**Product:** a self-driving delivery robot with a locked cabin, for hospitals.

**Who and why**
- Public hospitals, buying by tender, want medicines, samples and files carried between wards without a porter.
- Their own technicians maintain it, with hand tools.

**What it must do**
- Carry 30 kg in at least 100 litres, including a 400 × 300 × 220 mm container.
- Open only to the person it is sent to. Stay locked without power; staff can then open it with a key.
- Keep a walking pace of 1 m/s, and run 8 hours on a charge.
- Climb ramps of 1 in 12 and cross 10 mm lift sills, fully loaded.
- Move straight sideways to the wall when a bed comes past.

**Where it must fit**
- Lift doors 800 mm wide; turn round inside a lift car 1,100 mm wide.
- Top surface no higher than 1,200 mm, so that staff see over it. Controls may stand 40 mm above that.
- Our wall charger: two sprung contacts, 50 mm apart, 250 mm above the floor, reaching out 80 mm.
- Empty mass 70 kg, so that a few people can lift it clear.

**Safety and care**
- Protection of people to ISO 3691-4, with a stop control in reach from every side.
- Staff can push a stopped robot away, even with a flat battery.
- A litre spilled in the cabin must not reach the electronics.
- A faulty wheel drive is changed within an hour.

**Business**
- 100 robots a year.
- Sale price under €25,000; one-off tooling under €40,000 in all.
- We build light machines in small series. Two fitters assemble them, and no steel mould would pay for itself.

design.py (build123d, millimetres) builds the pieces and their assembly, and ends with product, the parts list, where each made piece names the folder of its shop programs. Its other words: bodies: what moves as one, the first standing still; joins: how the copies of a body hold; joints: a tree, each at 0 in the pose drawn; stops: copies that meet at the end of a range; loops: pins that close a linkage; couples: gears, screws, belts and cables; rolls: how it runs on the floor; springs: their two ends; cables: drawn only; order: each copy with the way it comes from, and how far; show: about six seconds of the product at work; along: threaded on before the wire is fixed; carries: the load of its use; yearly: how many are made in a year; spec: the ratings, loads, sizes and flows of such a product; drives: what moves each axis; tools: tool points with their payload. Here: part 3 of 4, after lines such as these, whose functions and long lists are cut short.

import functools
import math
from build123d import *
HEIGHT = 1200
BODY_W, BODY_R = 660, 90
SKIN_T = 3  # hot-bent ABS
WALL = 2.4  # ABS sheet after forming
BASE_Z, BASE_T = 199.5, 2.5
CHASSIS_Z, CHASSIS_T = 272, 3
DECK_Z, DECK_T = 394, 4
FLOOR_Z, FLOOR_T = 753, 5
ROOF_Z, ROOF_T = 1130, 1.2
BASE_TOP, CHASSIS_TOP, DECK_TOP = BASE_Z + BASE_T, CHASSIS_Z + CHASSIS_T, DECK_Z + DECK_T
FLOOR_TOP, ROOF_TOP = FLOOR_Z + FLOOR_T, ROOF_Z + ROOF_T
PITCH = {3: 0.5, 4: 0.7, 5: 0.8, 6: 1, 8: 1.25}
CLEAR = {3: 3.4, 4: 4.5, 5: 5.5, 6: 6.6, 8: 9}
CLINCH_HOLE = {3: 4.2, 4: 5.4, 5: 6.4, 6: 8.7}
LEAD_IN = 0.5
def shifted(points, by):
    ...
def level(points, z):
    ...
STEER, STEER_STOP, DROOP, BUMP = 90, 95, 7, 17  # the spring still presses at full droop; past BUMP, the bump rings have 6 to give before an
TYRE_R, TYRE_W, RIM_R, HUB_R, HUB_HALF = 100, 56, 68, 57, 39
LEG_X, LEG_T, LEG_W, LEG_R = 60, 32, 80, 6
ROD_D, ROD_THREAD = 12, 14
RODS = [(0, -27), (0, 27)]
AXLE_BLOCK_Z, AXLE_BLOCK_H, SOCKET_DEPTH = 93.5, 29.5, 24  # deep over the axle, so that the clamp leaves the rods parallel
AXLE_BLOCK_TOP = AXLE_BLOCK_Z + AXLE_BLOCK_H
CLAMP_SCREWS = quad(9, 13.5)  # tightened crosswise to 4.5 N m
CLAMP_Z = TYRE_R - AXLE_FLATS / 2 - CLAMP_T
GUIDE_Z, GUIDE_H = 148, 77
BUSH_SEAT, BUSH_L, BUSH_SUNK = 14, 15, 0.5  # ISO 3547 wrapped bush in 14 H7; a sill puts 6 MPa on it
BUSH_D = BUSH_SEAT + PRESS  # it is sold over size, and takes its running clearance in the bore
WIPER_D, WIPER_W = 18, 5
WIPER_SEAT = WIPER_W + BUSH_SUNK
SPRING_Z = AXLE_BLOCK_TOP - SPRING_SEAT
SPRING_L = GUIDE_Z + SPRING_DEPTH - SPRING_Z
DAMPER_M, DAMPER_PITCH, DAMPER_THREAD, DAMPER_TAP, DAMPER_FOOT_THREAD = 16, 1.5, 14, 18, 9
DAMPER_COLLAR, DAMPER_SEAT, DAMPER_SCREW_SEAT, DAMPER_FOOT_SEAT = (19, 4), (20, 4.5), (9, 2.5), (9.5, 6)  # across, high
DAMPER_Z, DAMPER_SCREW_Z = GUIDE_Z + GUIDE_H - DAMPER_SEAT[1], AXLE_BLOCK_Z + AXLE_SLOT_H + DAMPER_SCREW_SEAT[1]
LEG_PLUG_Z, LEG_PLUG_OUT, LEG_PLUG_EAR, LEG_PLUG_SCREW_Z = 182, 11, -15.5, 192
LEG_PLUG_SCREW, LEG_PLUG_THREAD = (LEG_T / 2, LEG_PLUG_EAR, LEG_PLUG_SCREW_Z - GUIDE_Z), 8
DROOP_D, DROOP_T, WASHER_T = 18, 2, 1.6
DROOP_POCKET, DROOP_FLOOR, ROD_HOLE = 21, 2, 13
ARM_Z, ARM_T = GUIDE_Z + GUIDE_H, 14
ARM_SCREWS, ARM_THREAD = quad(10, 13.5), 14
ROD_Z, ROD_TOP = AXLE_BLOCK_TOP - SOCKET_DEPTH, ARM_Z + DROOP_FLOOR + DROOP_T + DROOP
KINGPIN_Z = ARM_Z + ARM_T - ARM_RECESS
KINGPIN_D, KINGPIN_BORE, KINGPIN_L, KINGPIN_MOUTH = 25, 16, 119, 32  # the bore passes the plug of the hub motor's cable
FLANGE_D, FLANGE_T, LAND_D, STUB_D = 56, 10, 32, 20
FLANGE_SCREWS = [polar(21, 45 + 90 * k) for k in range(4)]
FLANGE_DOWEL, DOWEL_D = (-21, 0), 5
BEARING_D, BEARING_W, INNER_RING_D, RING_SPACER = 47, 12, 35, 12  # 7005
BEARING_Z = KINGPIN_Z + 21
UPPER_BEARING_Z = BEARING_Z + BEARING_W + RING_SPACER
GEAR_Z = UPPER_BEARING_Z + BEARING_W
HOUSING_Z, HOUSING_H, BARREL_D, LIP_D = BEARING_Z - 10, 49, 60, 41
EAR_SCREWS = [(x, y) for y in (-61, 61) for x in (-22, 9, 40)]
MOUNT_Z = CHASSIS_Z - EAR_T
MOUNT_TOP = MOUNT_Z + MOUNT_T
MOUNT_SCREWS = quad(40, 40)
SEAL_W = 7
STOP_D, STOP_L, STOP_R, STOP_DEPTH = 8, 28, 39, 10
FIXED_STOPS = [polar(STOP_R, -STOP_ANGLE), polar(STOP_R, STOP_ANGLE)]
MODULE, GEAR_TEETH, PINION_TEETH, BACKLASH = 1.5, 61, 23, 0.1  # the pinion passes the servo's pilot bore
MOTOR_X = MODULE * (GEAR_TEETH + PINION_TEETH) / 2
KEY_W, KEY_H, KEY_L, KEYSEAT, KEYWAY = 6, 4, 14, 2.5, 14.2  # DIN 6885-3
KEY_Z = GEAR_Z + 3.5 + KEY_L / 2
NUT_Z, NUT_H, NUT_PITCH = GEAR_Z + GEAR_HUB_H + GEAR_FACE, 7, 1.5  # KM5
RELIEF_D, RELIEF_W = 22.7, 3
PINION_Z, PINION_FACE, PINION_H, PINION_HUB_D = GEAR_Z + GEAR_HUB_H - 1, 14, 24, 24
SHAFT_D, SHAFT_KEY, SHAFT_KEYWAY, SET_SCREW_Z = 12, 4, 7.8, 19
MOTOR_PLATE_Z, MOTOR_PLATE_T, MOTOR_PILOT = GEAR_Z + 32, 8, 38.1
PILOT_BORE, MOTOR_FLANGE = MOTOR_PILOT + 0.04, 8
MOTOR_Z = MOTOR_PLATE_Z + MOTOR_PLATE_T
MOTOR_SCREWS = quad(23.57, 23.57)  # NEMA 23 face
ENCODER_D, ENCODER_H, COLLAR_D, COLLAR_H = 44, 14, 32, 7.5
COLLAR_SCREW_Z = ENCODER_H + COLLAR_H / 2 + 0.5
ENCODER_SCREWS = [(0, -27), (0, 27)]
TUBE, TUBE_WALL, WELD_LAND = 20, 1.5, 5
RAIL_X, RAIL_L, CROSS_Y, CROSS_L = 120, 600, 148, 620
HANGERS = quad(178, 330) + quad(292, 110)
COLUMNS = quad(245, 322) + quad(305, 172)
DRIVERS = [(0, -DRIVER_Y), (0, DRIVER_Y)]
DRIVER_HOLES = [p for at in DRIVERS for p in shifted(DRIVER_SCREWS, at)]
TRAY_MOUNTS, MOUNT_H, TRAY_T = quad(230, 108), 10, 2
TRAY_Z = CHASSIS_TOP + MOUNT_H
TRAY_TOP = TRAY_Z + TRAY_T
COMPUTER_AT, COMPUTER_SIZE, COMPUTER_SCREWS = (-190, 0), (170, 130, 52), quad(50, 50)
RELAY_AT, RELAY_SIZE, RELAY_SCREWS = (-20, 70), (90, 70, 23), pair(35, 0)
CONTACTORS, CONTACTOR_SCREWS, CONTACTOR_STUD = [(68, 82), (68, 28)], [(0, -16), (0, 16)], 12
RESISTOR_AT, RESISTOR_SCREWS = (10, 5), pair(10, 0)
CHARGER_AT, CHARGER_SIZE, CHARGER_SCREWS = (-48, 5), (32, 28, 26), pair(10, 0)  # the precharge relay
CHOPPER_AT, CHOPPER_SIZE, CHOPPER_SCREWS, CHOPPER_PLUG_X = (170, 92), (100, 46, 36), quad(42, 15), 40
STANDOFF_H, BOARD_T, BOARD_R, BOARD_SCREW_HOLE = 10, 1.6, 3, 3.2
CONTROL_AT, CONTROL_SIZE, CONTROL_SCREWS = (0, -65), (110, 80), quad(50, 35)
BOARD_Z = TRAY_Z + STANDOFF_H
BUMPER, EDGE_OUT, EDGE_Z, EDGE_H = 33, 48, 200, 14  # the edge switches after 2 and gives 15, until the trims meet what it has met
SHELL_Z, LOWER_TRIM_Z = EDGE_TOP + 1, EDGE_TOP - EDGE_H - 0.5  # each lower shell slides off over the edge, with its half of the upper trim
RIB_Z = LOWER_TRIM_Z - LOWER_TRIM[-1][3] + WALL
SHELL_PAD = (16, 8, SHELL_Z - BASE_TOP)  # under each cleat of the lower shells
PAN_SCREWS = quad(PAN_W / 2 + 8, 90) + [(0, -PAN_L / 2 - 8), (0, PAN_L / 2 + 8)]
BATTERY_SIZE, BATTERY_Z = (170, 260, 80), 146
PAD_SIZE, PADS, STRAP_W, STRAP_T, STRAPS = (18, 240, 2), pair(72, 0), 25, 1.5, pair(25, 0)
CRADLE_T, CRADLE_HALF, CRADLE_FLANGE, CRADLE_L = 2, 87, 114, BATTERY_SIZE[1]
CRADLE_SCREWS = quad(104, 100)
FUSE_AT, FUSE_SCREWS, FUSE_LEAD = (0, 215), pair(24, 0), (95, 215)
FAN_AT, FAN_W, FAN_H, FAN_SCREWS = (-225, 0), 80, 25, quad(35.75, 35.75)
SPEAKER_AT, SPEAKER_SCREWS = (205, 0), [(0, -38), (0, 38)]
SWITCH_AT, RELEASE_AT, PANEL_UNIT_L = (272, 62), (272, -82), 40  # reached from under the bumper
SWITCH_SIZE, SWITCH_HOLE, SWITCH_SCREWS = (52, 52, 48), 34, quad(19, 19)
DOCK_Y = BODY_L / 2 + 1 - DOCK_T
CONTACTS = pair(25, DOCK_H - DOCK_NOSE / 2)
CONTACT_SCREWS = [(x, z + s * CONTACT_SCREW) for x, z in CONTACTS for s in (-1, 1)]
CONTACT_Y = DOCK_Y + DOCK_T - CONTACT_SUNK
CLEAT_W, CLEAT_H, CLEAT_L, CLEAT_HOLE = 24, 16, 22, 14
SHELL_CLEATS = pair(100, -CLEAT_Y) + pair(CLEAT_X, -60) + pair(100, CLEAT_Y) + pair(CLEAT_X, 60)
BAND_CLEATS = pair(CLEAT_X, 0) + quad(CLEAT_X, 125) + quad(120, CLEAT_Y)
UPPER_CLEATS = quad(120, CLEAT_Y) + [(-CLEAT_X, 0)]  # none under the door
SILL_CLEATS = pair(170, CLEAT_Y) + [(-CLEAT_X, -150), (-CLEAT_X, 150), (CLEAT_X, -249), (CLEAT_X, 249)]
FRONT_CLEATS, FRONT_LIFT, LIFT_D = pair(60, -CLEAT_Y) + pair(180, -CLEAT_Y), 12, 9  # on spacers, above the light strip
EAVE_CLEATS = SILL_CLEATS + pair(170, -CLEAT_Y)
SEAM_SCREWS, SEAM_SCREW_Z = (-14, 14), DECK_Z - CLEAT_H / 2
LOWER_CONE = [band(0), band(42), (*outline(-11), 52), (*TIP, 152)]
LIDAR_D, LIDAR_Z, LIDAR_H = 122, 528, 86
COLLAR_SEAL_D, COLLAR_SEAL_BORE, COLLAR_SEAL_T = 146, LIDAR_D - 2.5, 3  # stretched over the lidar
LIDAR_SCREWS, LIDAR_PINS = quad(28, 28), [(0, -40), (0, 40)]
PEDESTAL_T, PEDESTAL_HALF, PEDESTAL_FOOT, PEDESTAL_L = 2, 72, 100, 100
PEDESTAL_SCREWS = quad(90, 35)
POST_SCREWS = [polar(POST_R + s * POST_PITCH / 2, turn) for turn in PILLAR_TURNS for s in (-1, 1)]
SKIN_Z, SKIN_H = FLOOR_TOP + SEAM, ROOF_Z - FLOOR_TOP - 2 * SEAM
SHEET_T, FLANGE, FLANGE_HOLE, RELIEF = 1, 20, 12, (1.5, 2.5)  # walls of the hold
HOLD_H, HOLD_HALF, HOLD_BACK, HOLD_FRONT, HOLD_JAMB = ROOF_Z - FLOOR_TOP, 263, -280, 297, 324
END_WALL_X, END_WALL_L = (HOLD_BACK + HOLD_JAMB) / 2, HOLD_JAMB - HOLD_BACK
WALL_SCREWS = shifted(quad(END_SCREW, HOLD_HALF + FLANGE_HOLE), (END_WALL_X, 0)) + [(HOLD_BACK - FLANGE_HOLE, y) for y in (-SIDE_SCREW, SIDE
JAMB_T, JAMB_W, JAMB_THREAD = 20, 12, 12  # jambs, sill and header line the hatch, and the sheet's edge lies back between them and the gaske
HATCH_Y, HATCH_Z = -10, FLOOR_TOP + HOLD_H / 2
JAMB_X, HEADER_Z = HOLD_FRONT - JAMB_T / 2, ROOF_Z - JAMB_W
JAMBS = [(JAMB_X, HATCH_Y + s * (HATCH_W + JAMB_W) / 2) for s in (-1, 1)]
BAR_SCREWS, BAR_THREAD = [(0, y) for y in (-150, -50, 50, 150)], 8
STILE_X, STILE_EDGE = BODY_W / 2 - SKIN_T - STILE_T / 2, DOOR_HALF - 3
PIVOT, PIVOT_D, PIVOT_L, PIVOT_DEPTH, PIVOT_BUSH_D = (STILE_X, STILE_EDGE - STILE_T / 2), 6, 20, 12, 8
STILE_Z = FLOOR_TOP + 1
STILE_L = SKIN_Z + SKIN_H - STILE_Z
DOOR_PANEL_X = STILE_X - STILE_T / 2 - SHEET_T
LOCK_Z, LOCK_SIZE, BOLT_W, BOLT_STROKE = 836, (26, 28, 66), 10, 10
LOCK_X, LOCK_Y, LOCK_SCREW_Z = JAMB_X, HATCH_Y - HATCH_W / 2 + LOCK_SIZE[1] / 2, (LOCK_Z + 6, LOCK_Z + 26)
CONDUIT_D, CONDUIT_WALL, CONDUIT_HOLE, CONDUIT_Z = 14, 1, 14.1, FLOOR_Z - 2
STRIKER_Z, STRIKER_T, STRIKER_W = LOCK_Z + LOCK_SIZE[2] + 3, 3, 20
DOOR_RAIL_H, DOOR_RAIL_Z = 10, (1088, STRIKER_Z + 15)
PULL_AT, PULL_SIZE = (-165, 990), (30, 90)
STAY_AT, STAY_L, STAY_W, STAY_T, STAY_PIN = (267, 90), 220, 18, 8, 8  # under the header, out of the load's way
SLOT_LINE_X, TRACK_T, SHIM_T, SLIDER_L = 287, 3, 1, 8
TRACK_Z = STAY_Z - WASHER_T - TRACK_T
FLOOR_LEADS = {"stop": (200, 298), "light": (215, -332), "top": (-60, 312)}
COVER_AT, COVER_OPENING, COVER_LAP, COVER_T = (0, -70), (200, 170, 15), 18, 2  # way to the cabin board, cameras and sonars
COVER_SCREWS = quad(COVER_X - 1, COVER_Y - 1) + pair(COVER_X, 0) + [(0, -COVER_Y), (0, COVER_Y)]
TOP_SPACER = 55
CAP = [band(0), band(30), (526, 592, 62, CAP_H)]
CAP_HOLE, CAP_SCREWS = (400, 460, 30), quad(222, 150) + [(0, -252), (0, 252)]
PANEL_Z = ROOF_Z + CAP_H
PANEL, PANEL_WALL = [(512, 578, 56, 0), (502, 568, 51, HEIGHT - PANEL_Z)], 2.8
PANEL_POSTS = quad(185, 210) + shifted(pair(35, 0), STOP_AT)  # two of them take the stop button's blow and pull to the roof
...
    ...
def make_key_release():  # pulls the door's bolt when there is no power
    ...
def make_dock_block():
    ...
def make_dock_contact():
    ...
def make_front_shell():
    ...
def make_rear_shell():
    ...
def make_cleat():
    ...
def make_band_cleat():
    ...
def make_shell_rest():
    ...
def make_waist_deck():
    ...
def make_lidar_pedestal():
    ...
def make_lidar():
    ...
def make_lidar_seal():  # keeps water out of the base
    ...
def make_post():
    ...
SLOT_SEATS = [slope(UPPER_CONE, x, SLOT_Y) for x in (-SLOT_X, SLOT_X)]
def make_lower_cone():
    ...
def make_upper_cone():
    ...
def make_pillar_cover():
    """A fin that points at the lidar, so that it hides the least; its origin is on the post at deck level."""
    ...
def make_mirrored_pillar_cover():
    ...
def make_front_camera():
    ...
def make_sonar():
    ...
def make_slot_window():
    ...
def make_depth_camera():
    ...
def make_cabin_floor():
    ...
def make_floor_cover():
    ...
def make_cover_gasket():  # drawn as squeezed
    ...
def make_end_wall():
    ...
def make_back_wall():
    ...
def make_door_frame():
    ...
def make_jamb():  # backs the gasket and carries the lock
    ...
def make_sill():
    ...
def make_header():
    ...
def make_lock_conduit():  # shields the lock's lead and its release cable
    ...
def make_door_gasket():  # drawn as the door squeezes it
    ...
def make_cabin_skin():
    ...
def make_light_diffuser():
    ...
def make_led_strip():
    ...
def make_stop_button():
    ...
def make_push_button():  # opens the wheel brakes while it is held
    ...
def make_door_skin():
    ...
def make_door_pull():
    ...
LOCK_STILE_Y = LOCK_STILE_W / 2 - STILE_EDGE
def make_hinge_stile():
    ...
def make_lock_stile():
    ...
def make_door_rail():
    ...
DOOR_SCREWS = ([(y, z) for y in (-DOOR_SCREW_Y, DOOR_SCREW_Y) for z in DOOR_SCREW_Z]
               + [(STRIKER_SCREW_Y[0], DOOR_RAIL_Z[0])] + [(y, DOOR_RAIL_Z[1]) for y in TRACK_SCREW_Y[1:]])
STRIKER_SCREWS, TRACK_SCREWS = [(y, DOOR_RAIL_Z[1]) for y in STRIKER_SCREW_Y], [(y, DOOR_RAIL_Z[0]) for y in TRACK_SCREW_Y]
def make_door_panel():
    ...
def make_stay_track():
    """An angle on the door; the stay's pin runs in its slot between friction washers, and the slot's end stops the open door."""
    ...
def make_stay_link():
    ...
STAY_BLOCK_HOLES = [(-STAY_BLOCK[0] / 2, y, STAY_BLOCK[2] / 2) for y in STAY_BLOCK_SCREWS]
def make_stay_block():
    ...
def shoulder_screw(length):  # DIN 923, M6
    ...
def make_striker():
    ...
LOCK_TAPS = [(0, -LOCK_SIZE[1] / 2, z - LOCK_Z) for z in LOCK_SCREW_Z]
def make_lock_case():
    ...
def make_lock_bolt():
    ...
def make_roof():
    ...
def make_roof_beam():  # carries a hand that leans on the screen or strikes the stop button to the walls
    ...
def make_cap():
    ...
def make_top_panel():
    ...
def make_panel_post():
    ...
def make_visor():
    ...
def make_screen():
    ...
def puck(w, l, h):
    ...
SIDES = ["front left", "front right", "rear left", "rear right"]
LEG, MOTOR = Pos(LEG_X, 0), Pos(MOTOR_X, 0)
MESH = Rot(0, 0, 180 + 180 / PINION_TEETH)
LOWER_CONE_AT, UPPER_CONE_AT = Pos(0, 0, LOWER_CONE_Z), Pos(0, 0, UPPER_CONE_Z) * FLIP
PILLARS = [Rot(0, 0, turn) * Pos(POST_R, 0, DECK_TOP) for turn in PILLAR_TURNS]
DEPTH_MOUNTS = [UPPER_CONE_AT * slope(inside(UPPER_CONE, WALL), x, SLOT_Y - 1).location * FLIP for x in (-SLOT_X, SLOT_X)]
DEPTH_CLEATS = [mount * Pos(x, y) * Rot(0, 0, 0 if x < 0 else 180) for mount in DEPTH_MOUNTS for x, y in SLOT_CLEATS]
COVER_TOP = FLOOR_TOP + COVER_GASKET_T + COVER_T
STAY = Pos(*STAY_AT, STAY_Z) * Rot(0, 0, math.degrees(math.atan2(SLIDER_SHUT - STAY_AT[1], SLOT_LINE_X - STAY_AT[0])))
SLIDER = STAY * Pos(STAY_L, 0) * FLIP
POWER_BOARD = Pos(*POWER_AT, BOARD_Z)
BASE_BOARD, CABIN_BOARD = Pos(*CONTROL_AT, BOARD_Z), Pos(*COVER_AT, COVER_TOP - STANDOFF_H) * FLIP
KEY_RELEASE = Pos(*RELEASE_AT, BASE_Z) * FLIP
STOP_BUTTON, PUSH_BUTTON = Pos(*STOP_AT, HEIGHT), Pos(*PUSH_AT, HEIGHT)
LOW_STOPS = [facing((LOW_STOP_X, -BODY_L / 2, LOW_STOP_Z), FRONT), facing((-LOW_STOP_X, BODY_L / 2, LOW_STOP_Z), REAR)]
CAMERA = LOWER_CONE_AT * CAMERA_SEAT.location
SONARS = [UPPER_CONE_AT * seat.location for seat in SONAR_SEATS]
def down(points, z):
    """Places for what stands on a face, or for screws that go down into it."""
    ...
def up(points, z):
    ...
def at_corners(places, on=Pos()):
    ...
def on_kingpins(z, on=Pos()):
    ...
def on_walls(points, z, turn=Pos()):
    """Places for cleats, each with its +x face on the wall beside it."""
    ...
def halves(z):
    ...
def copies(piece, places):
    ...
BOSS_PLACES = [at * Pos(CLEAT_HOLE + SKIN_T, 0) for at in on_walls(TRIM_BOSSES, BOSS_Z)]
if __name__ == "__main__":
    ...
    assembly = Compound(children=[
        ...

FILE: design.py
        *copies(make_cross_tube(), down([(0, -CROSS_Y), (0, CROSS_Y)], CHASSIS_TOP + TUBE / 2)),  # Cross tube
        *copies(clinch_nut(4), up(DRIVER_HOLES + TRAY_MOUNTS, CHASSIS_Z)),  # Chassis nut
        *copies(clinch_nut(6), down(MODULE_NUTS, CHASSIS_TOP)),  # Module nut
        *copies(make_hanger(), down(HANGERS, BASE_TOP)),  # Hanger
        *copies(make_deck_column(), down(COLUMNS, CHASSIS_TOP)),  # Deck column
        *copies(cap_screw(6, 16), down(HANGERS, CHASSIS_TOP) + up(HANGERS, BASE_Z)),  # Hanger screw
        *copies(cap_screw(6, 16), down(COLUMNS, DECK_TOP) + up(COLUMNS, CHASSIS_Z)),  # Column screw

        *copies(make_tyre(), on_kingpins(TYRE_R)),  # Tyre
        *copies(make_hub_rotor(), on_kingpins(TYRE_R)),  # Hub rotor
        *copies(make_hub_cover(), on_kingpins(TYRE_R)),  # Hub cover
        *copies(make_hub_stator(), on_kingpins(TYRE_R)),  # Hub stator
        *copies(make_axle_block(), on_kingpins(AXLE_BLOCK_Z, LEG)),  # Axle block
        *copies(make_axle_clamp(), on_kingpins(CLAMP_Z, LEG)),  # Axle clamp
        *copies(cap_screw(5, 20), at_corners(up(CLAMP_SCREWS, CLAMP_Z), LEG)),  # Clamp screw
        *copies(make_guide_rod(), at_corners(down(RODS, ROD_Z), LEG)),  # Guide rod
        *copies(cap_screw(6, 16), at_corners(up(RODS, AXLE_BLOCK_Z), LEG)),  # Rod screw
        *copies(ring(DROOP_D, 6.4, WASHER_T), at_corners(down(RODS, ROD_TOP), LEG)),  # Droop washer
        *copies(low_head_screw(12), at_corners(down(RODS, ROD_TOP + WASHER_T), LEG)),  # Droop screw
        *copies(make_spring(), on_kingpins(SPRING_Z, LEG)),  # Spring
        *copies(make_guide_block(), on_kingpins(GUIDE_Z, LEG)),  # Guide block
        *copies(ring(BUSH_D, ROD_D + 0.04, BUSH_L), at_corners(down(RODS, GUIDE_Z + WIPER_SEAT + BUSH_SUNK) + down(RODS, ARM_Z - BUSH_L - BUSH_SUNK), LEG)),  # Guide bush
        *copies(ring(WIPER_D, ROD_D, WIPER_W), at_corners(down(RODS, GUIDE_Z + BUSH_SUNK), LEG)),  # Rod wiper
        *copies(make_damper_case(), on_kingpins(DAMPER_Z, LEG)),  # Damper case
        *copies(make_damper_rod(), on_kingpins(SPRING_Z - DAMPER_FOOT_SEAT[1], LEG)),  # Damper rod
        *copies(button_screw(4, 12), at_corners(up(CENTRE, DAMPER_SCREW_Z), LEG)),  # Damper screw
        *copies(make_droop_ring(), at_corners(down(RODS, ARM_Z + DROOP_FLOOR), LEG)),  # Droop ring
        *copies(make_bump_ring(), at_corners(down(RODS, AXLE_BLOCK_TOP), LEG)),  # Bump ring
        *copies(make_leg_plug(), on_kingpins(LEG_PLUG_Z, LEG * Pos(LEG_T / 2, 0))),  # Leg plug

        *copies(button_screw(4, 8), at_corners([facing(LEG_PLUG_SCREW, RIGHT) * Pos(0, 0, 2)], LEG * Pos(0, 0, GUIDE_Z))),  # Leg plug screw

        *copies(make_steering_arm(), on_kingpins(ARM_Z)),  # Steering arm
        *copies(cap_screw(6, 25), at_corners(down(ARM_SCREWS, ARM_Z + ARM_T), LEG)),  # Arm screw
        *copies(dowel(STOP_D, STOP_L), on_kingpins(ARM_Z + ARM_T - STOP_DEPTH, Pos(-STOP_R, 0))),  # Arm stop pin
        *copies(make_kingpin(), on_kingpins(KINGPIN_Z)),  # Kingpin
        *copies(dowel(DOWEL_D, 16), on_kingpins(KINGPIN_Z - 8, Pos(FLANGE_DOWEL))),  # Kingpin dowel
        *copies(make_kingpin_grommet(), on_kingpins(KINGPIN_Z + KINGPIN_L)),  # Kingpin grommet
        *copies(countersunk_screw(6, 20), at_corners(up(FLANGE_SCREWS, ARM_Z))),  # Kingpin screw
        *copies(make_steering_housing(), on_kingpins(HOUSING_Z)),  # Steering housing
        *copies(dowel(STOP_D, STOP_L), at_corners(down(FIXED_STOPS, MOUNT_TOP - STOP_L - 0.5))),  # Housing stop pin
        *copies(countersunk_screw(6, 16), at_corners(up(EAR_SCREWS, MOUNT_Z))),  # Flange screw
        *copies(ring(INNER_RING_D, KINGPIN_D, BEARING_W), at_corners([Pos(0, 0, BEARING_Z), Pos(0, 0, UPPER_BEARING_Z)])),  # Bearing inner ring
        *copies(ring(BEARING_D, INNER_RING_D + 0.1, BEARING_W), at_corners([Pos(0, 0, BEARING_Z), Pos(0, 0, UPPER_BEARING_Z)])),  # Bearing outer ring
        *copies(make_bearing_spacer(), on_kingpins(BEARING_Z + BEARING_W)),  # Bearing spacer
        *copies(make_inner_spacer(), on_kingpins(BEARING_Z + BEARING_W)),  # Inner spacer
        *copies(make_circlip(), on_kingpins(BEARING_Z)),  # Circlip
        *copies(ring(BEARING_D, LAND_D, SEAL_W), on_kingpins(HOUSING_Z + LEAD_IN)),  # Kingpin seal
        *copies(make_key(), on_kingpins(KEY_Z, Pos(KINGPIN_D / 2 - KEYSEAT, 0))),  # Key
        *copies(make_steering_gear(), on_kingpins(GEAR_Z)),  # Steering gear
        *copies(make_lock_nut(), on_kingpins(NUT_Z)),  # Lock nut
        *copies(make_motor_spacer(), at_corners(down(MOUNT_SCREWS, MOUNT_TOP))),  # Motor spacer
        *copies(make_motor_plate(), on_kingpins(MOTOR_PLATE_Z)),  # Motor plate
        *copies(cap_screw(8, 70), at_corners(down(MOUNT_SCREWS, MOTOR_Z))),  # Module screw
        *copies(make_servo_case(), on_kingpins(MOTOR_Z, MOTOR)),  # Servo case
        *copies(make_servo_shaft(), on_kingpins(MOTOR_Z, MOTOR * MESH)),  # Servo shaft
        *copies(cap_screw(5, 16), at_corners(down(MOTOR_SCREWS, MOTOR_Z + MOTOR_FLANGE), MOTOR)),  # Servo screw
        *copies(make_steering_pinion(), on_kingpins(PINION_Z, MOTOR * MESH)),  # Steering pinion
        *copies(set_screw(4, 6), at_corners([facing((-SHAFT_D / 2 - 5.99, 0, PINION_Z + SET_SCREW_Z), LEFT)], MOTOR * MESH)),  # Set screw
        *copies(make_encoder_case(), on_kingpins(MOTOR_Z)),  # Encoder case
        *copies(make_encoder_rotor(), on_kingpins(MOTOR_Z)),  # Encoder rotor
        *copies(set_screw(4, 6), at_corners([facing((-STUB_D / 2 - 6, 0, MOTOR_Z + COLLAR_SCREW_Z), LEFT)])),  # Collar screw
        *copies(cap_screw(3, 8), at_corners(down(ENCODER_SCREWS, MOTOR_Z + 3))),  # Encoder screw

        *copies(make_wheel_driver(), down(DRIVERS, CHASSIS_TOP)),  # Wheel driver
        *copies(button_screw(4, 8), down(DRIVER_HOLES, CHASSIS_TOP + 3)),  # Driver screw
        *copies(make_rubber_mount(), down(TRAY_MOUNTS, CHASSIS_TOP)),  # Rubber mount
        Pos(0, 0, TRAY_Z) * make_electronics_tray(),  # Electronics tray-1
        *copies(button_screw(4, 6), down(TRAY_MOUNTS, TRAY_TOP)),  # Tray screw
        Pos(*COMPUTER_AT, TRAY_TOP) * make_computer(),  # Computer-1
        Pos(*RELAY_AT, TRAY_TOP) * make_safety_relay(),  # Safety relay-1
        *copies(make_contactor(), down(CONTACTORS, TRAY_TOP)),  # Contactor
        Pos(*RESISTOR_AT, TRAY_TOP) * make_precharge_resistor(),  # Precharge resistor-1
        Pos(*CHARGER_AT, TRAY_TOP) * make_precharge_relay(),  # Precharge relay-1
        Pos(*CHOPPER_AT, TRAY_TOP) * make_brake_chopper(),  # Brake chopper-1
        *copies(button_screw(4, 8), up(TRAY_SCREWS, TRAY_Z)),  # Unit screw
        *copies(ring(CLINCH_HOLE[3], 3, STANDOFF_H), down(TRAY_STANDOFFS, TRAY_Z)),  # Tray standoff
        POWER_BOARD * make_power_board(),  # Power board-1
        BASE_BOARD * make_base_board(),  # Base board-1
        *copies(button_screw(3, 6), down(TRAY_STANDOFFS, BOARD_Z + BOARD_T)),  # Tray board screw

        Pos(0, 0, BASE_Z) * make_base_plate(),  # Base plate-1
        *copies(make_bumper_rib(), halves(RIB_Z)),  # Bumper rib
        *copies(clinch_nut(4), down(BASE_NUTS, BASE_TOP)),  # Base nut
        *copies(clinch_nut(5), down(CRADLE_SCREWS, BASE_TOP)),  # Cradle nut
        Pos(*FUSE_LEAD, BASE_Z) * grommet(BASE_T),  # Base grommet-1
        *copies(make_upper_trim(), halves(SHELL_Z)),  # Upper trim
        *copies(make_trim_boss(), BOSS_PLACES),  # Trim boss
        Pos(0, 0, LOWER_TRIM_Z) * FLIP * make_lower_trim(),  # Lower trim-1
        *copies(make_sensing_edge(), halves(EDGE_Z)),  # Sensing edge
        Pos(0, 0, SHELL_Z) * make_front_shell(),  # Front shell-1
        Pos(0, 0, SHELL_Z) * make_rear_shell(),  # Rear shell-1
        *copies(make_cleat(), on_walls(SHELL_CLEATS, SHELL_Z)),  # Shell cleat
        *copies(ring(*SHELL_PAD), down(SHELL_CLEATS, BASE_TOP)),  # Shell pad
        *copies(tapping_screw(22), up(SHELL_CLEATS, BASE_Z)),  # Shell screw
        *copies(tapping_screw(16), up(BASE_TAPPERS, BASE_Z)),  # Base screw
        *copies(tapping_screw(16), [facing((s * BODY_W / 2, y, SEAM_SCREW_Z), (s, 0, 0)) for s in (-1, 1) for y in SEAM_SCREWS]),  # Seam screw
        Pos(*FAN_AT, BASE_TOP) * make_fan(),  # Fan-1
        *copies(clinch_nut(4), up(FAN_NUTS, BASE_Z)),  # Fan nut
        *copies(button_screw(4, 30), down(FAN_NUTS, BASE_TOP + FAN_H)),  # Fan screw
        Pos(*SPEAKER_AT, BASE_TOP) * make_speaker(),  # Speaker-1
        Pos(*SWITCH_AT, BASE_TOP) * make_main_switch(),  # Main switch-1
        *copies(button_screw(4, 8), up(shifted(SWITCH_SCREWS, SWITCH_AT), BASE_Z)),  # Switch screw
        KEY_RELEASE * make_key_release(),  # Key release-1
        Pos(0, DOCK_Y, BASE_TOP) * make_dock_block(),  # Dock block-1
        *copies(make_dock_contact(), [Pos(x, CONTACT_Y, BASE_TOP + z) for x, z in CONTACTS]),  # Dock contact
        *copies(cap_screw(4, 25), [facing((x, DOCK_Y, BASE_TOP + z), FRONT) for x, z in CONTACT_SCREWS]),  # Contact screw
        *copies(button_screw(4, 6), [facing((x, CONTACT_Y, BASE_TOP + z), FRONT) for x, z in CONTACTS]),  # Terminal screw
        Pos(*FUSE_AT, BASE_Z) * FLIP * make_fuse_holder(),  # Fuse holder-1
        *copies(button_screw(4, 10), up(shifted(FUSE_SCREWS, FUSE_AT), BASE_Z - 4)),  # Fuse screw
        Pos(0, 0, BASE_Z) * FLIP * make_battery_cradle(),  # Battery cradle-1
        Pos(0, 0, BATTERY_Z) * make_battery(),  # Battery-1
        *copies(make_battery_pad(), down(PADS, BATTERY_Z - PAD_SIZE[2])),  # Battery pad
        *copies(make_battery_strap(), down(STRAPS, BASE_Z - CRADLE_H)),  # Battery strap
        *copies(button_screw(5, 8), up(CRADLE_SCREWS, BASE_Z - CRADLE_T)),  # Cradle screw
        Pos(0, 0, BASE_Z) * FLIP * make_belly_pan(),  # Belly pan-1
        *copies(button_screw(4, 8), up(PAN_SCREWS, BASE_Z - WALL)),  # Pan screw

        Pos(0, 0, DECK_Z) * make_waist_deck(),  # Waist deck-1
        *copies(clinch_nut(4), up(PEDESTAL_SCREWS, DECK_Z)),  # Deck nut
        Pos(0, 0, DECK_TOP) * make_lidar_pedestal(),  # Lidar pedestal-1
        *copies(button_screw(4, 8), down(PEDESTAL_SCREWS, DECK_TOP + PEDESTAL_T)),  # Pedestal screw
        Pos(0, 0, LIDAR_Z) * make_lidar(),  # Lidar-1
        *copies(button_screw(4, 8), up(LIDAR_SCREWS, LIDAR_Z - PEDESTAL_T)),  # Lidar screw
        *copies(make_post(), PILLARS),  # Post
        *copies(cap_screw(8, 20), up(POST_SCREWS, DECK_Z) + down(POST_SCREWS, FLOOR_TOP)),  # Post screw
        LOWER_CONE_AT * make_lower_cone(),  # Lower cone-1
        LOWER_CONE_AT * Pos(0, 0, LOWER_CONE[-1][3] - WALL - COLLAR_SEAL_T) * make_lidar_seal(),  # Lidar seal-1
        UPPER_CONE_AT * make_upper_cone(),  # Upper cone-1
        *copies(make_band_cleat(), on_walls(BAND_CLEATS, DECK_TOP) + on_walls(UPPER_CLEATS, FLOOR_Z, Pos(-0.05, 0) * Rot(180, 0, 0))),  # Band cleat
        *copies(make_shell_rest(), on_walls(BAND_CLEATS, DECK_Z - CLEAT_H)),  # Shell rest
        *copies(tapping_screw(32), up(BAND_CLEATS, DECK_Z - CLEAT_H)),  # Rest screw
        *copies(tapping_screw(16), down(UPPER_CLEATS, FLOOR_TOP)),  # Band screw
        *copies(make_pillar_cover(), PILLARS[:2]),  # Pillar cover
        *copies(make_mirrored_pillar_cover(), PILLARS[2:]),  # Mirrored pillar cover
        CAMERA * make_front_camera(),  # Front camera-1
        *copies(make_panel_nut(), [at * Pos(0, 0, -t) * FLIP for at, t in ((CAMERA, WALL), (KEY_RELEASE, BASE_T), (STOP_BUTTON, PANEL_WALL), (PUSH_BUTTON, PANEL_WALL), *[(low, SKIN_T) for low in LOW_STOPS])]),  # Panel nut
        *copies(make_sonar(), SONARS),  # Ultrasonic sensor
        *copies(make_slot_window(), [UPPER_CONE_AT * seat.location * FLIP for seat in SLOT_SEATS]),  # Slot window
        *copies(make_cleat(), DEPTH_CLEATS),  # Camera cleat
        *copies(make_depth_camera(), [mount * Pos(0, 0, CLEAT_H) for mount in DEPTH_MOUNTS]),  # Depth camera
        *copies(tapping_screw(16), [at * Pos(0, 0, CLEAT_H + 3) for at in DEPTH_CLEATS]),  # Camera screw

        Pos(0, 0, FLOOR_Z) * make_cabin_floor(),  # Cabin floor-1
        Pos(*COVER_AT, FLOOR_TOP) * make_cover_gasket(),  # Cover gasket-1
        Pos(*COVER_AT, COVER_TOP - COVER_T) * make_floor_cover(),  # Floor cover-1
        *copies(clinch_nut(4), up(shifted(COVER_SCREWS, COVER_AT), FLOOR_Z)),  # Floor nut
        *copies(button_screw(4, 12), down(shifted(COVER_SCREWS, COVER_AT), COVER_TOP)),  # Cover screw
        *copies(make_blind_standoff(), up(shifted(CONTROL_SCREWS, COVER_AT), COVER_TOP)),  # Cover standoff
        CABIN_BOARD * make_cabin_board(),  # Cabin board-1
        *copies(button_screw(3, 6), up(shifted(CONTROL_SCREWS, COVER_AT), COVER_TOP - STANDOFF_H - BOARD_T)),  # Cabin board screw
        *copies(grommet(FLOOR_T), down(FLOOR_LEADS.values(), FLOOR_Z)),  # Floor grommet
        *copies(make_end_wall(), [Pos(END_WALL_X, s * HOLD_HALF, FLOOR_TOP) * Rot(0, 0, s * 90) for s in (-1, 1)]),  # End wall
        Pos(HOLD_BACK, 0, FLOOR_TOP) * Rot(0, 0, 180) * make_back_wall(),  # Back wall-1
        Pos(HOLD_FRONT, 0, HATCH_Z) * make_door_frame(),  # Door frame-1
        *copies(clinch_nut(4), down(WALL_SCREWS, FLOOR_TOP + SHEET_T) + up(WALL_SCREWS, ROOF_Z - SHEET_T)),  # Wall nut
        *copies(button_screw(4, 10), up(WALL_SCREWS, FLOOR_Z) + down(WALL_SCREWS, ROOF_TOP)),  # Wall screw
        *copies(make_jamb(), down(JAMBS, FLOOR_TOP)),  # Jamb
        *copies(button_screw(5, 12), up(JAMBS, FLOOR_Z) + down(JAMBS, ROOF_TOP)),  # Jamb screw
        Pos(JAMB_X, HATCH_Y, FLOOR_TOP) * make_sill(),  # Sill-1
        Pos(JAMB_X, HATCH_Y, HEADER_Z) * make_header(),  # Header-1
        *copies(button_screw(4, 12), up(shifted(BAR_SCREWS, (JAMB_X, HATCH_Y)), FLOOR_Z)),  # Sill screw
        *copies(button_screw(4, 8), down(shifted(BAR_SCREWS, (JAMB_X, HATCH_Y)), ROOF_TOP)),  # Header screw
        Pos(HOLD_FRONT + SHEET_T, HATCH_Y, HATCH_Z) * Rot(0, 90, 0) * make_door_gasket(),  # Door gasket-1
        Pos(LOCK_X, LOCK_Y, LOCK_Z) * make_lock_case(),  # Lock case-1
        Pos(LOCK_X, LOCK_Y, LOCK_Z + LOCK_SIZE[2]) * make_lock_bolt(),  # Lock bolt-1
        *copies(button_screw(4, 20), [facing((LOCK_X, JAMBS[0][1] - JAMB_W / 2, z), FRONT) for z in LOCK_SCREW_Z]),  # Lock screw
        Pos(LOCK_X, LOCK_Y, CONDUIT_Z) * make_lock_conduit(),  # Lock conduit-1
        Pos(0, 0, SKIN_Z) * make_cabin_skin(),  # Cabin skin-1
        *copies(make_cleat(), on_walls(SILL_CLEATS, FLOOR_TOP) + on_walls(EAVE_CLEATS, ROOF_Z - CLEAT_H) + on_walls(FRONT_CLEATS, FLOOR_TOP + FRONT_LIFT)),  # Cabin cleat
        *copies(tapping_screw(16), up(SILL_CLEATS, FLOOR_Z) + down(EAVE_CLEATS, ROOF_TOP)),  # Skin screw
        *copies(ring(LIFT_D, CLEAR[4], FRONT_LIFT), down(FRONT_CLEATS, FLOOR_TOP)),  # Cleat spacer
        *copies(tapping_screw(25), up(FRONT_CLEATS, FLOOR_Z)),  # Front skin screw
        Pos(0, 0, SKIN_Z) * make_light_diffuser(),  # Light diffuser-1
        Pos(0, 0, SKIN_Z + 1) * make_led_strip(),  # LED strip-1

        Pos(BODY_W / 2 - SKIN_T, 0, SKIN_Z) * make_door_skin(),  # Door skin-1
        Pos(BODY_W / 2, *PULL_AT) * make_door_pull(),  # Door pull-1
        Pos(*PIVOT, STILE_Z) * make_hinge_stile(),  # Hinge stile-1
        Pos(STILE_X, LOCK_STILE_Y, STILE_Z) * make_lock_stile(),  # Lock stile-1
        *copies(make_door_rail(), [Pos(STILE_X, 0, z) for z in DOOR_RAIL_Z]),  # Door rail
        Pos(DOOR_PANEL_X, 0, STILE_Z) * make_door_panel(),  # Door panel-1
        *copies(button_screw(4, 10), [facing((DOOR_PANEL_X, y, z), LEFT) for y, z in DOOR_SCREWS]),  # Door screw
        Pos(DOOR_PANEL_X, LOCK_Y, STRIKER_Z) * make_striker(),  # Striker-1
        *copies(button_screw(4, 12), [facing((DOOR_PANEL_X - STRIKER_T, y, z), LEFT) for y, z in STRIKER_SCREWS]),  # Striker screw
        *copies(dowel(PIVOT_D, PIVOT_L), up([PIVOT], STILE_Z + PIVOT_DEPTH) + down([PIVOT], STILE_Z + STILE_L - PIVOT_DEPTH)),  # Pivot pin
        *copies(make_pivot_bush(), down([PIVOT], FLOOR_TOP) + up([PIVOT], ROOF_Z)),  # Pivot bush
        Pos(DOOR_PANEL_X, 0, TRACK_Z) * make_stay_track(),  # Stay track-1
        *copies(button_screw(4, 12), [facing((DOOR_PANEL_X - TRACK_T, y, z), LEFT) for y, z in TRACK_SCREWS]),  # Track screw
        Pos(*STAY_AT, HEADER_Z) * make_stay_block(),  # Stay block-1
        *copies(button_screw(5, 30), [Pos(*STAY_AT, HEADER_Z) * facing(at, LEFT) for at in STAY_BLOCK_HOLES]),  # Stay block screw
        STAY * Pos(0, 0, STAY_T) * ring(16, 8.4, WASHER_T),  # Stay washer-1
        STAY * make_stay_link(),  # Stay link-1
        Pos(*STAY_AT, HEADER_Z) * FLIP * shoulder_screw(10),  # Stay pivot-1
        SLIDER * shoulder_screw(SLIDER_L),  # Stay slider-1
        *copies(ring(16, 8.4, WASHER_T), [SLIDER, SLIDER * Pos(0, 0, WASHER_T + TRACK_T)]),  # Friction washer
        SLIDER * Pos(0, 0, 2 * WASHER_T + TRACK_T) * ring(14, 8.1, SHIM_T),  # Stay shim-1
        SLIDER * Pos(0, 0, 2 * WASHER_T + TRACK_T + SHIM_T) * ring(16, 8.4, 0.5),  # Wave washer-1

        Pos(0, 0, ROOF_Z) * make_roof(),  # Roof-1
        *copies(make_roof_beam(), [Pos(*SCREEN_AT, ROOF_TOP) * Rot(0, 0, turn) * Pos(0, BEAM_OUT) for turn in (0, 180)] + [Pos(0, STOP_BEAM_Y, ROOF_TOP)]),  # Roof beam
        *copies(make_top_spacer(stud=False), down(CAP_SCREWS, ROOF_TOP)),  # Cap spacer
        *copies(make_top_spacer(stud=True), up(shifted(SCREEN_SCREWS, SCREEN_AT), ROOF_TOP + TOP_SPACER)),  # Screen spacer
        Pos(*SCREEN_AT, ROOF_TOP + TOP_SPACER) * make_screen(),  # Screen-1
        *copies(button_screw(4, 10), up(shifted(SCREEN_SCREWS, SCREEN_AT), ROOF_Z)),  # Screen screw
        Pos(*RADIO_AT, ROOF_TOP) * puck(80, 50, 20),  # Radio-1
        *copies(puck(30, 100, 14), down(ANTENNAS, ROOF_TOP)),  # Antenna
        Pos(0, 0, ROOF_Z) * make_cap(),  # Cap-1
        *copies(button_screw(4, 10), down(CAP_SCREWS, PANEL_Z) + up(CAP_SCREWS, ROOF_Z)),  # Cap screw
        Pos(0, 0, PANEL_Z) * make_top_panel(),  # Top panel-1
        *copies(make_panel_post(), down(PANEL_POSTS, ROOF_TOP)),  # Panel post
        *copies(ring(9, 4.3, NYLON_T), down(PANEL_POSTS, HEIGHT)),  # Panel washer
        *copies(button_screw(4, 12), down(PANEL_POSTS, HEIGHT + NYLON_T) + up(PANEL_POSTS, ROOF_Z)),  # Panel screw
        *copies(make_stop_button(), [STOP_BUTTON, *LOW_STOPS]),  # Stop button
        PUSH_BUTTON * make_push_button(),  # Push button-1
        Pos(0, 0, ROOF_Z) * slope(CAP, 0, VISOR_Y).location * make_visor(),  # Visor-1
    ])


# ================================================================ the product
WHITE, GREY, PALE, DARK = "#e9ecf2 plastic", "#8c8e94 paint", "#c4c4c2 paint", "#14161f plastic"
BLACK, ANODISED = "#1b1b1e paint", "#1b1b1e anodised"
SHEET, BAR, STEEL = "aluminium 5052-H32", "aluminium 6061-T6", "mild steel S235"
HUB_MOTOR = "brushless hub servo motor 8 inch 24 V 150 W, 8 A, 12 A peak, with encoder and 4 N m spring brake with release lever"
SERVO = "brushless servo gearmotor 18-36 V 100 W, planetary 20:1, NEMA 23, with CAN driver, 6.5 A peak"
ENCODER = "hollow-shaft absolute encoder 20 mm 5 V, with spring tether"
DAMPER = "hydraulic damper M16x1.5, stroke 35, double-acting, 0.9 N s/mm, relief valve 400 N"
BEARING = "angular contact ball bearing 7005 25x47x12"
LOCK = "linear actuator with geared motor 12 V 6 W and sprung lock bolt, 40 N, locked without power, with door switch and Bowden release"


def made(name, material, finish, folder=None, **more):
    return {name: {"folder": folder or name.lower().replace(" ", "_"), "material": material, "finish": finish, **more}}


def bought(name, what, finish, grams, **more):
    return {name: {"bought": what, "finish": finish, "grams": grams, **more}}


def standard(what, *names):
    return {name: {"bought": what} for name in names}


def female(spots, m, depth, way=UP, pitch=None):
    return [{"male": False, "d": m, "pitch": pitch or PITCH[m], "from": list(spot), "to": list(Vector(spot) + Vector(way) * depth)} for spot in spots]


def male(d, pitch, z0, z1):
    return [{"male": True, "d": d, "pitch": pitch, "from": [0, 0, z0], "to": [0, 0, z1]}]


SPACER_THREAD = female([(0, 0, TOP_SPACER)], 4, 10, DOWN)
PIECES = {
    **made("Chassis plate", "structural steel S355", BLACK), **made("Rail", STEEL, BLACK), **made("Cross tube", STEEL, BLACK),
    **made("Hanger", BAR, "aluminium"), **made("Deck column", BAR, "aluminium"),
    **made("Axle block", BAR, ANODISED), **made("Axle clamp", STEEL, BLACK),
    **made("Guide rod", "hardened shaft steel", "chrome"), **made("Spring", "spring steel", "blackened steel"),
    **made("Guide block", BAR, ANODISED), **made("Droop ring", "rubber NBR", "black rubber"), **made("Bump ring", "rubber NBR", "black rubber"),
    **made("Steering arm", BAR, ANODISED), **made("Kingpin", "steel C45", "zinc steel"),
    **made("Steering housing", BAR, "aluminium"), **made("Bearing spacer", BAR, "aluminium"), **made("Inner spacer", BAR, "aluminium"),
    **made("Steering gear", "aluminium 7075-T6", "#4a4c48 anodised"), **made("Steering pinion", "steel C45", "blackened steel"),
    **made("Motor spacer", BAR, "aluminium"), **made("Motor plate", BAR, "aluminium"),
    **made("Electronics tray", SHEET, "aluminium"), **made("Power board", "FR4", "green plastic"),
    **made("Base board", "FR4", "green plastic"), **made("Cabin board", "FR4", "green plastic"),
    **made("Base plate", SHEET, BLACK), **made("Bumper rib", SHEET, BLACK), **made("Upper trim", "ABS", PALE), **made("Lower trim", "ABS", PALE),
    **made("Front shell", "ABS", WHITE), **made("Rear shell", "ABS", WHITE), **made("Belly pan", "ABS", "#9a9ca2 plastic"),

    **made("Shell cleat", "ABS", WHITE, "cleat"), **made("Cabin cleat", "ABS", WHITE, "cleat"), **made("Camera cleat", "ABS", WHITE, "cleat"),
    **made("Band cleat", "ABS", WHITE), **made("Dock block", "PA12", "black plastic"), **made("Dock contact", "copper", "nickel"),
    **made("Trim boss", "ABS", "black plastic"), **made("Battery pad", "rubber NBR", "black rubber"),
    **made("Shell rest", "ABS", WHITE), **made("Lidar seal", "rubber EPDM", "black rubber"), **made("Cover gasket", "rubber EPDM", "black rubber"),
    **made("Sill", BAR, "aluminium"), **made("Header", BAR, "aluminium"), **made("Lock conduit", BAR, "aluminium"),
    **made("Battery cradle", SHEET, "aluminium"), **made("Waist deck", SHEET, "aluminium"), **made("Lidar pedestal", SHEET, "aluminium"),
    **made("Post", BAR, "aluminium"), **made("Lower cone", "ABS", GREY), **made("Upper cone", "ABS", GREY),
    **made("Pillar cover", "PA12", GREY), **made("Mirrored pillar cover", "PA12", GREY), **made("Slot window", "acrylic", DARK),
    **made("Cabin floor", SHEET, "aluminium"), **made("End wall", SHEET, "aluminium"), **made("Back wall", SHEET, "aluminium"),
    **made("Door frame", SHEET, "aluminium"), **made("Cabin skin", "ABS", WHITE), **made("Light diffuser", "acrylic", "#38dca0 plastic"),
    **made("Door skin", "ABS", WHITE), **made("Hinge stile", BAR, "aluminium"), **made("Lock stile", BAR, "aluminium"),
    **made("Door panel", SHEET, "aluminium"), **made("Striker", "stainless steel 304", "stainless steel"),
    **made("Door rail", BAR, "aluminium"), **made("Jamb", BAR, "aluminium"), **made("Floor cover", SHEET, "aluminium"),
    **made("Stay track", SHEET, "aluminium"), **made("Stay link", BAR, "aluminium"), **made("Stay block", BAR, "aluminium"), **made("Roof", SHEET, "aluminium"),
    **made("Roof beam", "aluminium 6063-T6", "aluminium"), **made("Cap", "ABS", GREY), **made("Top panel", "PC", DARK), **made("Visor", "acrylic", DARK),
    **made("Panel post", BAR, "aluminium"),

    **bought("Tyre", HUB_MOTOR, "black rubber", 600, material="rubber"), **bought("Hub rotor", HUB_MOTOR, BLACK, 1000),
    **bought("Hub cover", HUB_MOTOR, "#77797e paint", 150), **bought("Hub stator", HUB_MOTOR, "blackened steel", 1450),
    **bought("Servo case", SERVO, BLACK, 900), **bought("Servo shaft", SERVO, "steel", 50),
    **bought("Encoder case", ENCODER, "black plastic", 35), **bought("Encoder rotor", ENCODER, "steel", 30, threads=female([(-COLLAR_D / 2, 0, COLLAR_SCREW_Z)], 4, 6, RIGHT)),
    **bought("Bearing inner ring", BEARING, "steel", 28), **bought("Bearing outer ring", BEARING, "steel", 50),
    **bought("Kingpin seal", "radial shaft seal 32x47x7", "black rubber", 10, material="rubber NBR"),
    **bought("Circlip", "internal circlip DIN 472 47x1.75", "blackened steel", 6, material="spring steel", flexible=True),
    **bought("Key", "parallel key DIN 6885-3 6x4x14", "steel", 2.5),
    **bought("Lock nut", "self-locking bearing nut KM5 M25x1.5", "steel", 28, threads=female([(0, 0, 0)], KINGPIN_D, NUT_H, pitch=NUT_PITCH)),
    **bought("Guide bush", "wrapped steel bush with PTFE lining ISO 3547 12x14x15, greased", "steel", 4.5),
    **bought("Rod wiper", "rod wiper 12x18x5 with steel case", "black rubber", 2, material="rubber NBR"),
    **bought("Damper case", DAMPER, "blackened steel", 65, threads=male(DAMPER_M, DAMPER_PITCH, 0, -DAMPER_THREAD)),
    **bought("Damper rod", DAMPER, "chrome", 14, threads=female([(0, 0, 0)], 4, DAMPER_FOOT_THREAD)),
    **bought("Kingpin grommet", "split snap bushing 16x12x10", "black plastic", 1, material="PA6"),
    **bought("Pivot bush", "polymer flanged bush 6x8x4", "#55585c plastic", 0.3, material="acetal (POM)"),
    **bought("Droop washer", "large washer ISO 7093 M6", "zinc steel", 3),
    **bought("Droop screw", "ultra-low head socket screw M6x12", "zinc steel", 3.5, threads=male(6, PITCH[6], 0, -12)),
    **bought("Leg plug", "sealed hybrid elbow plug and socket, 3 poles 20 A and 8 poles 2 A, in a clip", "black plastic", 30, material="PA6"),
    **bought("Rubber mount", "rubber mount 15x10 M4 male-female", "black rubber", 6, threads=male(4, PITCH[4], 0, -6) + female([(0, 0, MOUNT_H)], 4, 5, DOWN)),
    **bought("Wheel driver", "dual hub servo driver 18-36 V, 2 x 12 A peak, with CAN, brake outputs, a brake release input and a speed limit input", BLACK, 400),
    **bought("Computer", "fanless computer 9-36 V 25 W with inertial sensor, CAN and a powered lidar port", "#3a3d44 paint", 950, threads=female(level(COMPUTER_SCREWS, 0), 4, 8)),
    **bought("Safety relay", "programmable two-channel safety relay 12 V 2 W with stop, two sensing-edge, feedback, reset and timed override inputs", "yellow plastic", 160, threads=female(level(RELAY_SCREWS, 0), 4, 8)),
    **bought("Contactor", "DC contactor 100 A with mirror contact, coil 12 V 3 W with suppressor", "black plastic", 170, threads=female(level(CONTACTOR_SCREWS, 0), 4, 8)),
    **bought("Precharge resistor", "aluminium-housed resistor 2.2 ohm 25 W", "brass", 16, threads=female(level(RESISTOR_SCREWS, 0), 4, 8)),
    **bought("Precharge relay", "panel relay, normally open, 30 A at 30 V DC, coil 12 V 1.6 W", "black plastic", 40, threads=female(level(CHARGER_SCREWS, 0), 4, 8)),
    **bought("Brake chopper", "self-powered brake chopper, on at 32 V, with 2.2 ohm brake resistor and thermal cut-out, 15 A peak, 2 A steady", ANODISED, 280,
             threads=female(level(CHOPPER_SCREWS, 0), 4, 8)),
    **bought("Battery", "lithium-ion battery pack 25.9 V 45 Ah, 7S9P 21700, 90 A peak, with protection board, thermistor and CAN gauge", "#2456a8 plastic", 5200),
    **bought("Battery strap", "hook-and-loop cinch strap 25x800", "black fabric", 15, material="fabric"),
    **bought("Key release", "key barrel 22 mm with Bowden cable", "chrome", 70, threads=male(22, 1, 0, -14)),
    **bought("Fuse holder", "MIDI fuse holder with fuse 80 A", "black plastic", 40),
    **bought("Main switch", "rotary battery switch 48 V 100 A, four-screw mount", "#c0281e plastic", 160, threads=female(level(SWITCH_SCREWS, 0), 4, 8)),
    **bought("Stop button", "emergency stop button 22 mm, latching, pull to release, two NC contacts", "#c0281e plastic", 45, threads=male(22, 1, 0, -14)),
    **bought("Push button", "sealed momentary push button 22 mm, 36 V 3 A", "black plastic", 25, threads=male(22, 1, 0, -14)),
    **bought("Panel nut", "panel nut M22x1", "black plastic", 3, threads=female([(0, 0, 0)], 22, 5, pitch=1)),
    **bought("Fan", "fan 80x25 12 V 2 W", "black plastic", 80, material="PBT-GF30"), **bought("Speaker", "boxed speaker 8 ohm 3 W", "black plastic", 90, material="ABS"),
    **bought("Sensing edge", "hollow pressure-sensitive safety edge 14x24, 2 mm to switch and 13 mm of overtravel, cut to length", "black rubber", 300, material="rubber EPDM"),
    **bought("Base grommet", "rubber grommet 10x14x2.5", "black rubber", 1, material="rubber"), **bought("Floor grommet", "rubber grommet 10x14x5", "black rubber", 1, material="rubber"),
    **bought("Lidar", "16-beam lidar 9-32 V 9 W", "#2f4f96 plastic", 870, threads=female(level(LIDAR_SCREWS, 0), 4, 8)),
    **bought("Front camera", "panel camera M22 USB 5 V 1 W", DARK, 25, threads=male(22, 1, 0, -14)),
    **bought("Ultrasonic sensor", "ultrasonic range sensor 18 mm 5 V", GREY, 12), **bought("Depth camera", "depth camera USB 5 V 2 W", "black plastic", 50),
    **bought("LED strip", "side-lit LED strip 12 V 4 W, green", "#38dca0 plastic", 25),
    **bought("Door gasket", "self-adhesive open-cell polyurethane foam strip 10x12, 3 kPa", "black rubber", 10, material="foam"),
    **bought("Stay pivot", "shoulder screw DIN 923 M6x10, 8.8", "zinc steel", 9, threads=male(6, PITCH[6], 0, -9)),
    **bought("Stay slider", "shoulder screw DIN 923 M6x8, 8.8", "zinc steel", 8, threads=male(6, PITCH[6], 0, -9)),
    **bought("Stay shim", "shim ring DIN 988 8x14x1", "zinc steel", 1), **bought("Cleat spacer", "plastic spacer 9x4.5x12", "black plastic", 0.6, material="ABS"),
    **bought("Shell pad", "plastic spacer 16x8x6", "black plastic", 1, material="ABS"),
    **bought("Cover standoff", "blind self-clinching standoff M3x10", "zinc steel", 1, threads=female([(0, 0, STANDOFF_H)], 3, 6.5, DOWN)),
    **bought("Lock case", LOCK, "zinc steel", 150, threads=female(LOCK_TAPS, 4, 10, REAR)), **bought("Lock bolt", LOCK, "steel", 20),
    **bought("Door pull", "flush pull 38x98", "#8c8e94 plastic", 15, material="ABS"),
    **bought("Cap spacer", "hexagon spacer M4x55 female-female", "aluminium", 6, threads=SPACER_THREAD + female([(0, 0, 0)], 4, 10)),
    **bought("Screen spacer", "hexagon spacer M4x55 male-female", "aluminium", 6, threads=SPACER_THREAD + male(4, PITCH[4], 0, -6)),
    **bought("Screen", "touch screen 11.6 inch USB-C 6 W", "#0c1020 plastic", 520, threads=female(level(SCREEN_SCREWS, 0), 4, 8)),
    **bought("Radio", "Wi-Fi and 900 MHz radio USB 5 V 2 W", "black plastic", 60), **bought("Antenna", "adhesive antenna", "black plastic", 15),

    **standard("ISO4762 M3x8", "Encoder screw"), **standard("ISO4762 M4x25", "Contact screw"),
    **standard("ISO4762 M5x16", "Servo screw"), **standard("ISO4762 M5x20", "Clamp screw"),
    **standard("ISO4762 M6x16", "Hanger screw", "Column screw", "Rod screw"), **standard("ISO4762 M6x25", "Arm screw"),
    **standard("ISO4762 M8x20", "Post screw"), **standard("ISO4762 M8x70", "Module screw"),
    **standard("ISO7380 M3x6", "Tray board screw", "Cabin board screw"), **standard("ISO7380 M4x6", "Tray screw", "Terminal screw"),
    **standard("ISO7380 M4x8", "Driver screw", "Unit screw", "Lidar screw", "Pan screw", "Pedestal screw", "Leg plug screw", "Switch screw", "Header screw"),
    **standard("ISO7380 M4x10", "Fuse screw", "Door screw", "Screen screw", "Cap screw", "Wall screw"),
    **standard("ISO7380 M4x12", "Striker screw", "Track screw", "Damper screw", "Panel screw", "Cover screw", "Sill screw"),
    **standard("ISO7380 M4x30", "Fan screw"), **standard("ISO7380 M4x20", "Lock screw"),
    **standard("ISO7380 M5x8", "Cradle screw"), **standard("ISO7380 M5x12", "Jamb screw"), **standard("ISO7380 M5x30", "Stay block screw"),
    **standard("ISO10642 M6x20", "Kingpin screw"), **standard("ISO4026 M4x6", "Set screw", "Collar screw"), **standard("ISO7089 M8", "Stay washer"),
    **standard("ISO10642 M6x16", "Flange screw"), **standard("NYLON M4", "Panel washer"), **standard("NYLON M8", "Friction washer"), **standard("DIN137 M8", "Wave washer"),
    **standard("TAPPING 4.2x16", "Base screw", "Band screw", "Camera screw", "Skin screw", "Seam screw"),
    **standard("TAPPING 4.2x22", "Shell screw"), **standard("TAPPING 4.2x25", "Front skin screw"), **standard("TAPPING 4.2x32", "Rest screw"),
    **standard("ISO2338 5x16", "Kingpin dowel"), **standard("ISO2338 6x20", "Pivot pin"), **standard("ISO2338 8x28", "Arm stop pin", "Housing stop pin"),
    **standard("CLINCH M4", "Chassis nut", "Base nut", "Fan nut", "Deck nut", "Floor nut", "Wall nut"), **standard("CLINCH M5", "Cradle nut"),
    **standard("CLINCH M6", "Module nut"), **standard("STANDOFF M3x10", "Tray standoff"),
}
PIECES["Guide block"]["threads"] = female([(0, 0, DAMPER_Z - GUIDE_Z)], DAMPER_M, DAMPER_TAP, DOWN, DAMPER_PITCH)
PIECES["Kingpin"]["threads"] = male(KINGPIN_D, NUT_PITCH, RELIEF_Z + RELIEF_W, NUT_Z - KINGPIN_Z + NUT_H + 2)


def some(name, count, after=0):
    return [f"{name}-{after + k + 1}" for k in range(count)]


def of(k, *names, each=1):
    """The copies of these pieces at corner k."""
    return [copy for name in names for copy in some(name, each, k * each)]


def joined(many, one, how):
    return [[copy, one, how] for copy in many]


def put(names, way=None, travel=40, **more):
    step = {"put": [names] if isinstance(names, str) else names, **more}
    return {**step, "from": list(way), "travel": travel} if way else step


def group(name, *steps):
    return {"group": name, "steps": list(steps)}


def spot(place, *point):
    return list((place * Pos(*point)).position)


def heading(place, way):
    return list((place * Pos(way)).position - place.position)


def cleats_on(names, places):
    """Each cleat is screwed to a fixture with the plate's holes, and cemented to its wall from inside."""
    return [put(name, heading(place, LEFT), 10) for name, place in zip(names, places)]


BODIES, JOINTS, STOPS, COUPLES, SPRINGS, DRIVES, JOINS, CORNER_STEPS = {"frame": ["Chassis plate-1"]}, [], [], [], [], [], [], []
for k, (side, corner) in enumerate(zip(SIDES, CORNERS)):
    n, inboard = k + 1, heading(corner, RIGHT)
    knuckle, slider, wheel, pinion = (f"{side} {what}" for what in ("knuckle", "slider", "wheel", "pinion"))
    steering, suspension = f"{side} steering", f"{side} suspension"
    inner, outer, bushes = of(k, "Bearing inner ring", each=2), of(k, "Bearing outer ring", each=2), of(k, "Guide bush", each=4)
    BODIES[knuckle] = (of(k, "Kingpin", "Steering arm", "Guide block", "Kingpin grommet", "Arm stop pin", "Kingpin dowel", "Key", "Steering gear", "Lock nut", "Encoder rotor", "Collar screw")
                       + of(k, "Inner spacer", "Leg plug", "Leg plug screw", "Damper case") + of(k, "Droop ring", "Rod wiper", each=2) + of(k, "Arm screw", "Kingpin screw", each=4) + inner + bushes)
    BODIES[slider] = (of(k, "Axle block", "Axle clamp", "Hub stator", "Spring", "Damper rod", "Damper screw")
                      + of(k, "Guide rod", "Rod screw", "Droop washer", "Droop screw", "Bump ring", each=2) + of(k, "Clamp screw", each=4))
    BODIES[wheel] = of(k, "Hub rotor", "Hub cover", "Tyre")
    BODIES[pinion] = of(k, "Servo shaft", "Steering pinion", "Set screw")
    JOINTS += [
        {"name": steering, "type": "hinge", "on": "frame", "moves": knuckle, "at": spot(corner, 0, 0, BEARING_Z + BEARING_W), "axis": UP, "range": [-STEER, STEER]},
        {"name": suspension, "type": "slide", "on": knuckle, "moves": slider, "at": spot(corner, LEG_X, RODS[0][1], ARM_Z - BUSH_L / 2), "axis": UP, "range": [-DROOP, BUMP]},
        {"name": wheel, "type": "hinge", "on": slider, "moves": wheel, "at": spot(corner, 0, 0, TYRE_R), "axis": RIGHT},
        {"name": pinion, "type": "hinge", "on": "frame", "moves": pinion, "at": spot(corner, MOTOR_X, 0, MOTOR_Z), "axis": UP}]
    STOPS += [{"joint": suspension, "at": BUMP, "between": [f"Bump ring-{2 * n}", f"Guide block-{n}"]},
              {"joint": suspension, "at": -DROOP, "between": [f"Droop washer-{2 * n}", f"Droop ring-{2 * n}"]}]
    COUPLES += [{"follows": pinion, "drive": steering, "ratio": -GEAR_TEETH / PINION_TEETH, "between": of(k, "Steering pinion", "Steering gear")}]
    SPRINGS += [{"copy": f"Spring-{n}", "from": [slider, spot(corner, LEG_X, 0, SPRING_Z)], "to": [knuckle, spot(corner, LEG_X, 0, SPRING_Z + SPRING_L)]}]
    # Steering: 0.32 N m at 3000 rpm through 20 x 61/23 at 80%
    # Wheels: the drivers hold 1.2 m/s, or 1 downhill, and brake at 1.5 m/s2, as the spring brakes do; laden, it tips at 3.8 m/s2, and a stop takes 10 of the 17 mm of bump
    DRIVES += [{"joint": steering, "by": of(k, "Servo case", "Servo shaft"), "rated": 12, "peak": 25, "speed": 180},
               {"joint": wheel, "by": of(k, "Hub stator", "Hub rotor"), "rated": 6.5, "peak": 10, "speed": 690, "brake": True}]
    JOINS += (joined(bushes + of(k, "Rod wiper", each=2), f"Guide block-{n}", "press") + joined(of(k, "Droop ring", each=2), f"Steering arm-{n}", "glue")
              + joined(of(k, "Bump ring", each=2), f"Axle block-{n}", "glue") + joined(of(k, "Kingpin grommet"), f"Kingpin-{n}", "press")
              + joined(of(k, "Arm stop pin", "Kingpin dowel"), f"Steering arm-{n}", "press")
              + joined(outer + of(k, "Kingpin seal") + of(k, "Housing stop pin", each=2), f"Steering housing-{n}", "press")
              + joined(of(k, "Circlip"), f"Steering housing-{n}", "snap"))
    CORNER_STEPS += [
        group(f"{side} rods", put(of(k, "Axle block")), put(of(k, "Guide rod", each=2), UP), put(of(k, "Rod screw", each=2), DOWN),
              put(of(k, "Bump ring", each=2), UP, 130), put(of(k, "Spring"), UP, 130)),
        group(f"{side} arm", put(of(k, "Steering arm")), put(of(k, "Arm stop pin", "Kingpin dowel") + of(k, "Droop ring", each=2), UP),
              put(of(k, "Kingpin"), UP), put(of(k, "Kingpin screw", each=4), DOWN)),
        group(f"{side} housing", put(of(k, "Steering housing")), put(of(k, "Housing stop pin", each=2), DOWN), put([inner[1], outer[1]], DOWN, 60),
              put(of(k, "Bearing spacer", "Inner spacer"), DOWN, 50), put([inner[0], outer[0]], DOWN), put(of(k, "Circlip"), DOWN, 20), put(of(k, "Kingpin seal"), DOWN, 20)),
        group(f"{side} servo", put(of(k, "Servo case", "Servo shaft")), put(of(k, "Steering pinion"), DOWN), put(of(k, "Set screw"), heading(corner * MESH, LEFT), 15)),
        group(f"{side} module", put(of(k, "Guide block")), put(bushes[:2], DOWN), put(bushes[2:], UP), put(of(k, "Rod wiper", each=2), DOWN),
              put(of(k, "Damper case", "Damper rod"), UP, 120), put(f"@{side} arm", UP), put(of(k, "Arm screw", each=4), UP),
              put(of(k, "Leg plug"), inboard), put(of(k, "Leg plug screw"), inboard), put(f"@{side} rods", DOWN, 150), put(of(k, "Damper screw"), DOWN),
              put(of(k, "Droop washer", each=2), UP), put(of(k, "Droop screw", each=2), UP), put(f"@{side} housing", UP, 110),
              put(of(k, "Key"), inboard, 10), put(of(k, "Steering gear"), UP, 70), put(of(k, "Lock nut"), UP, 50),
              put(of(k, "Motor spacer", each=4), UP, 70), put(of(k, "Motor plate"), UP), put(of(k, "Module screw", each=4), UP, 90),
              put(of(k, "Encoder case", "Encoder rotor"), UP), put(of(k, "Encoder screw", each=2), UP, 20),
              put(of(k, "Collar screw"), heading(corner, LEFT), 15), put(of(k, "Kingpin grommet"), UP),
              put(f"@{side} servo", UP, 60), put(of(k, "Servo screw", each=4), UP, 130)),
        put(f"@{side} module", DOWN, 320), put(of(k, "Flange screw", each=len(EAR_SCREWS)), DOWN)]

BODIES["door"] = (["Hinge stile-1", "Lock stile-1", "Door skin-1", "Door pull-1", "Door panel-1", "Striker-1", "Stay track-1"] + some("Door rail", 2)
                  + some("Door screw", len(DOOR_SCREWS)) + some("Striker screw", 2) + some("Track screw", 3) + some("Pivot pin", 2))
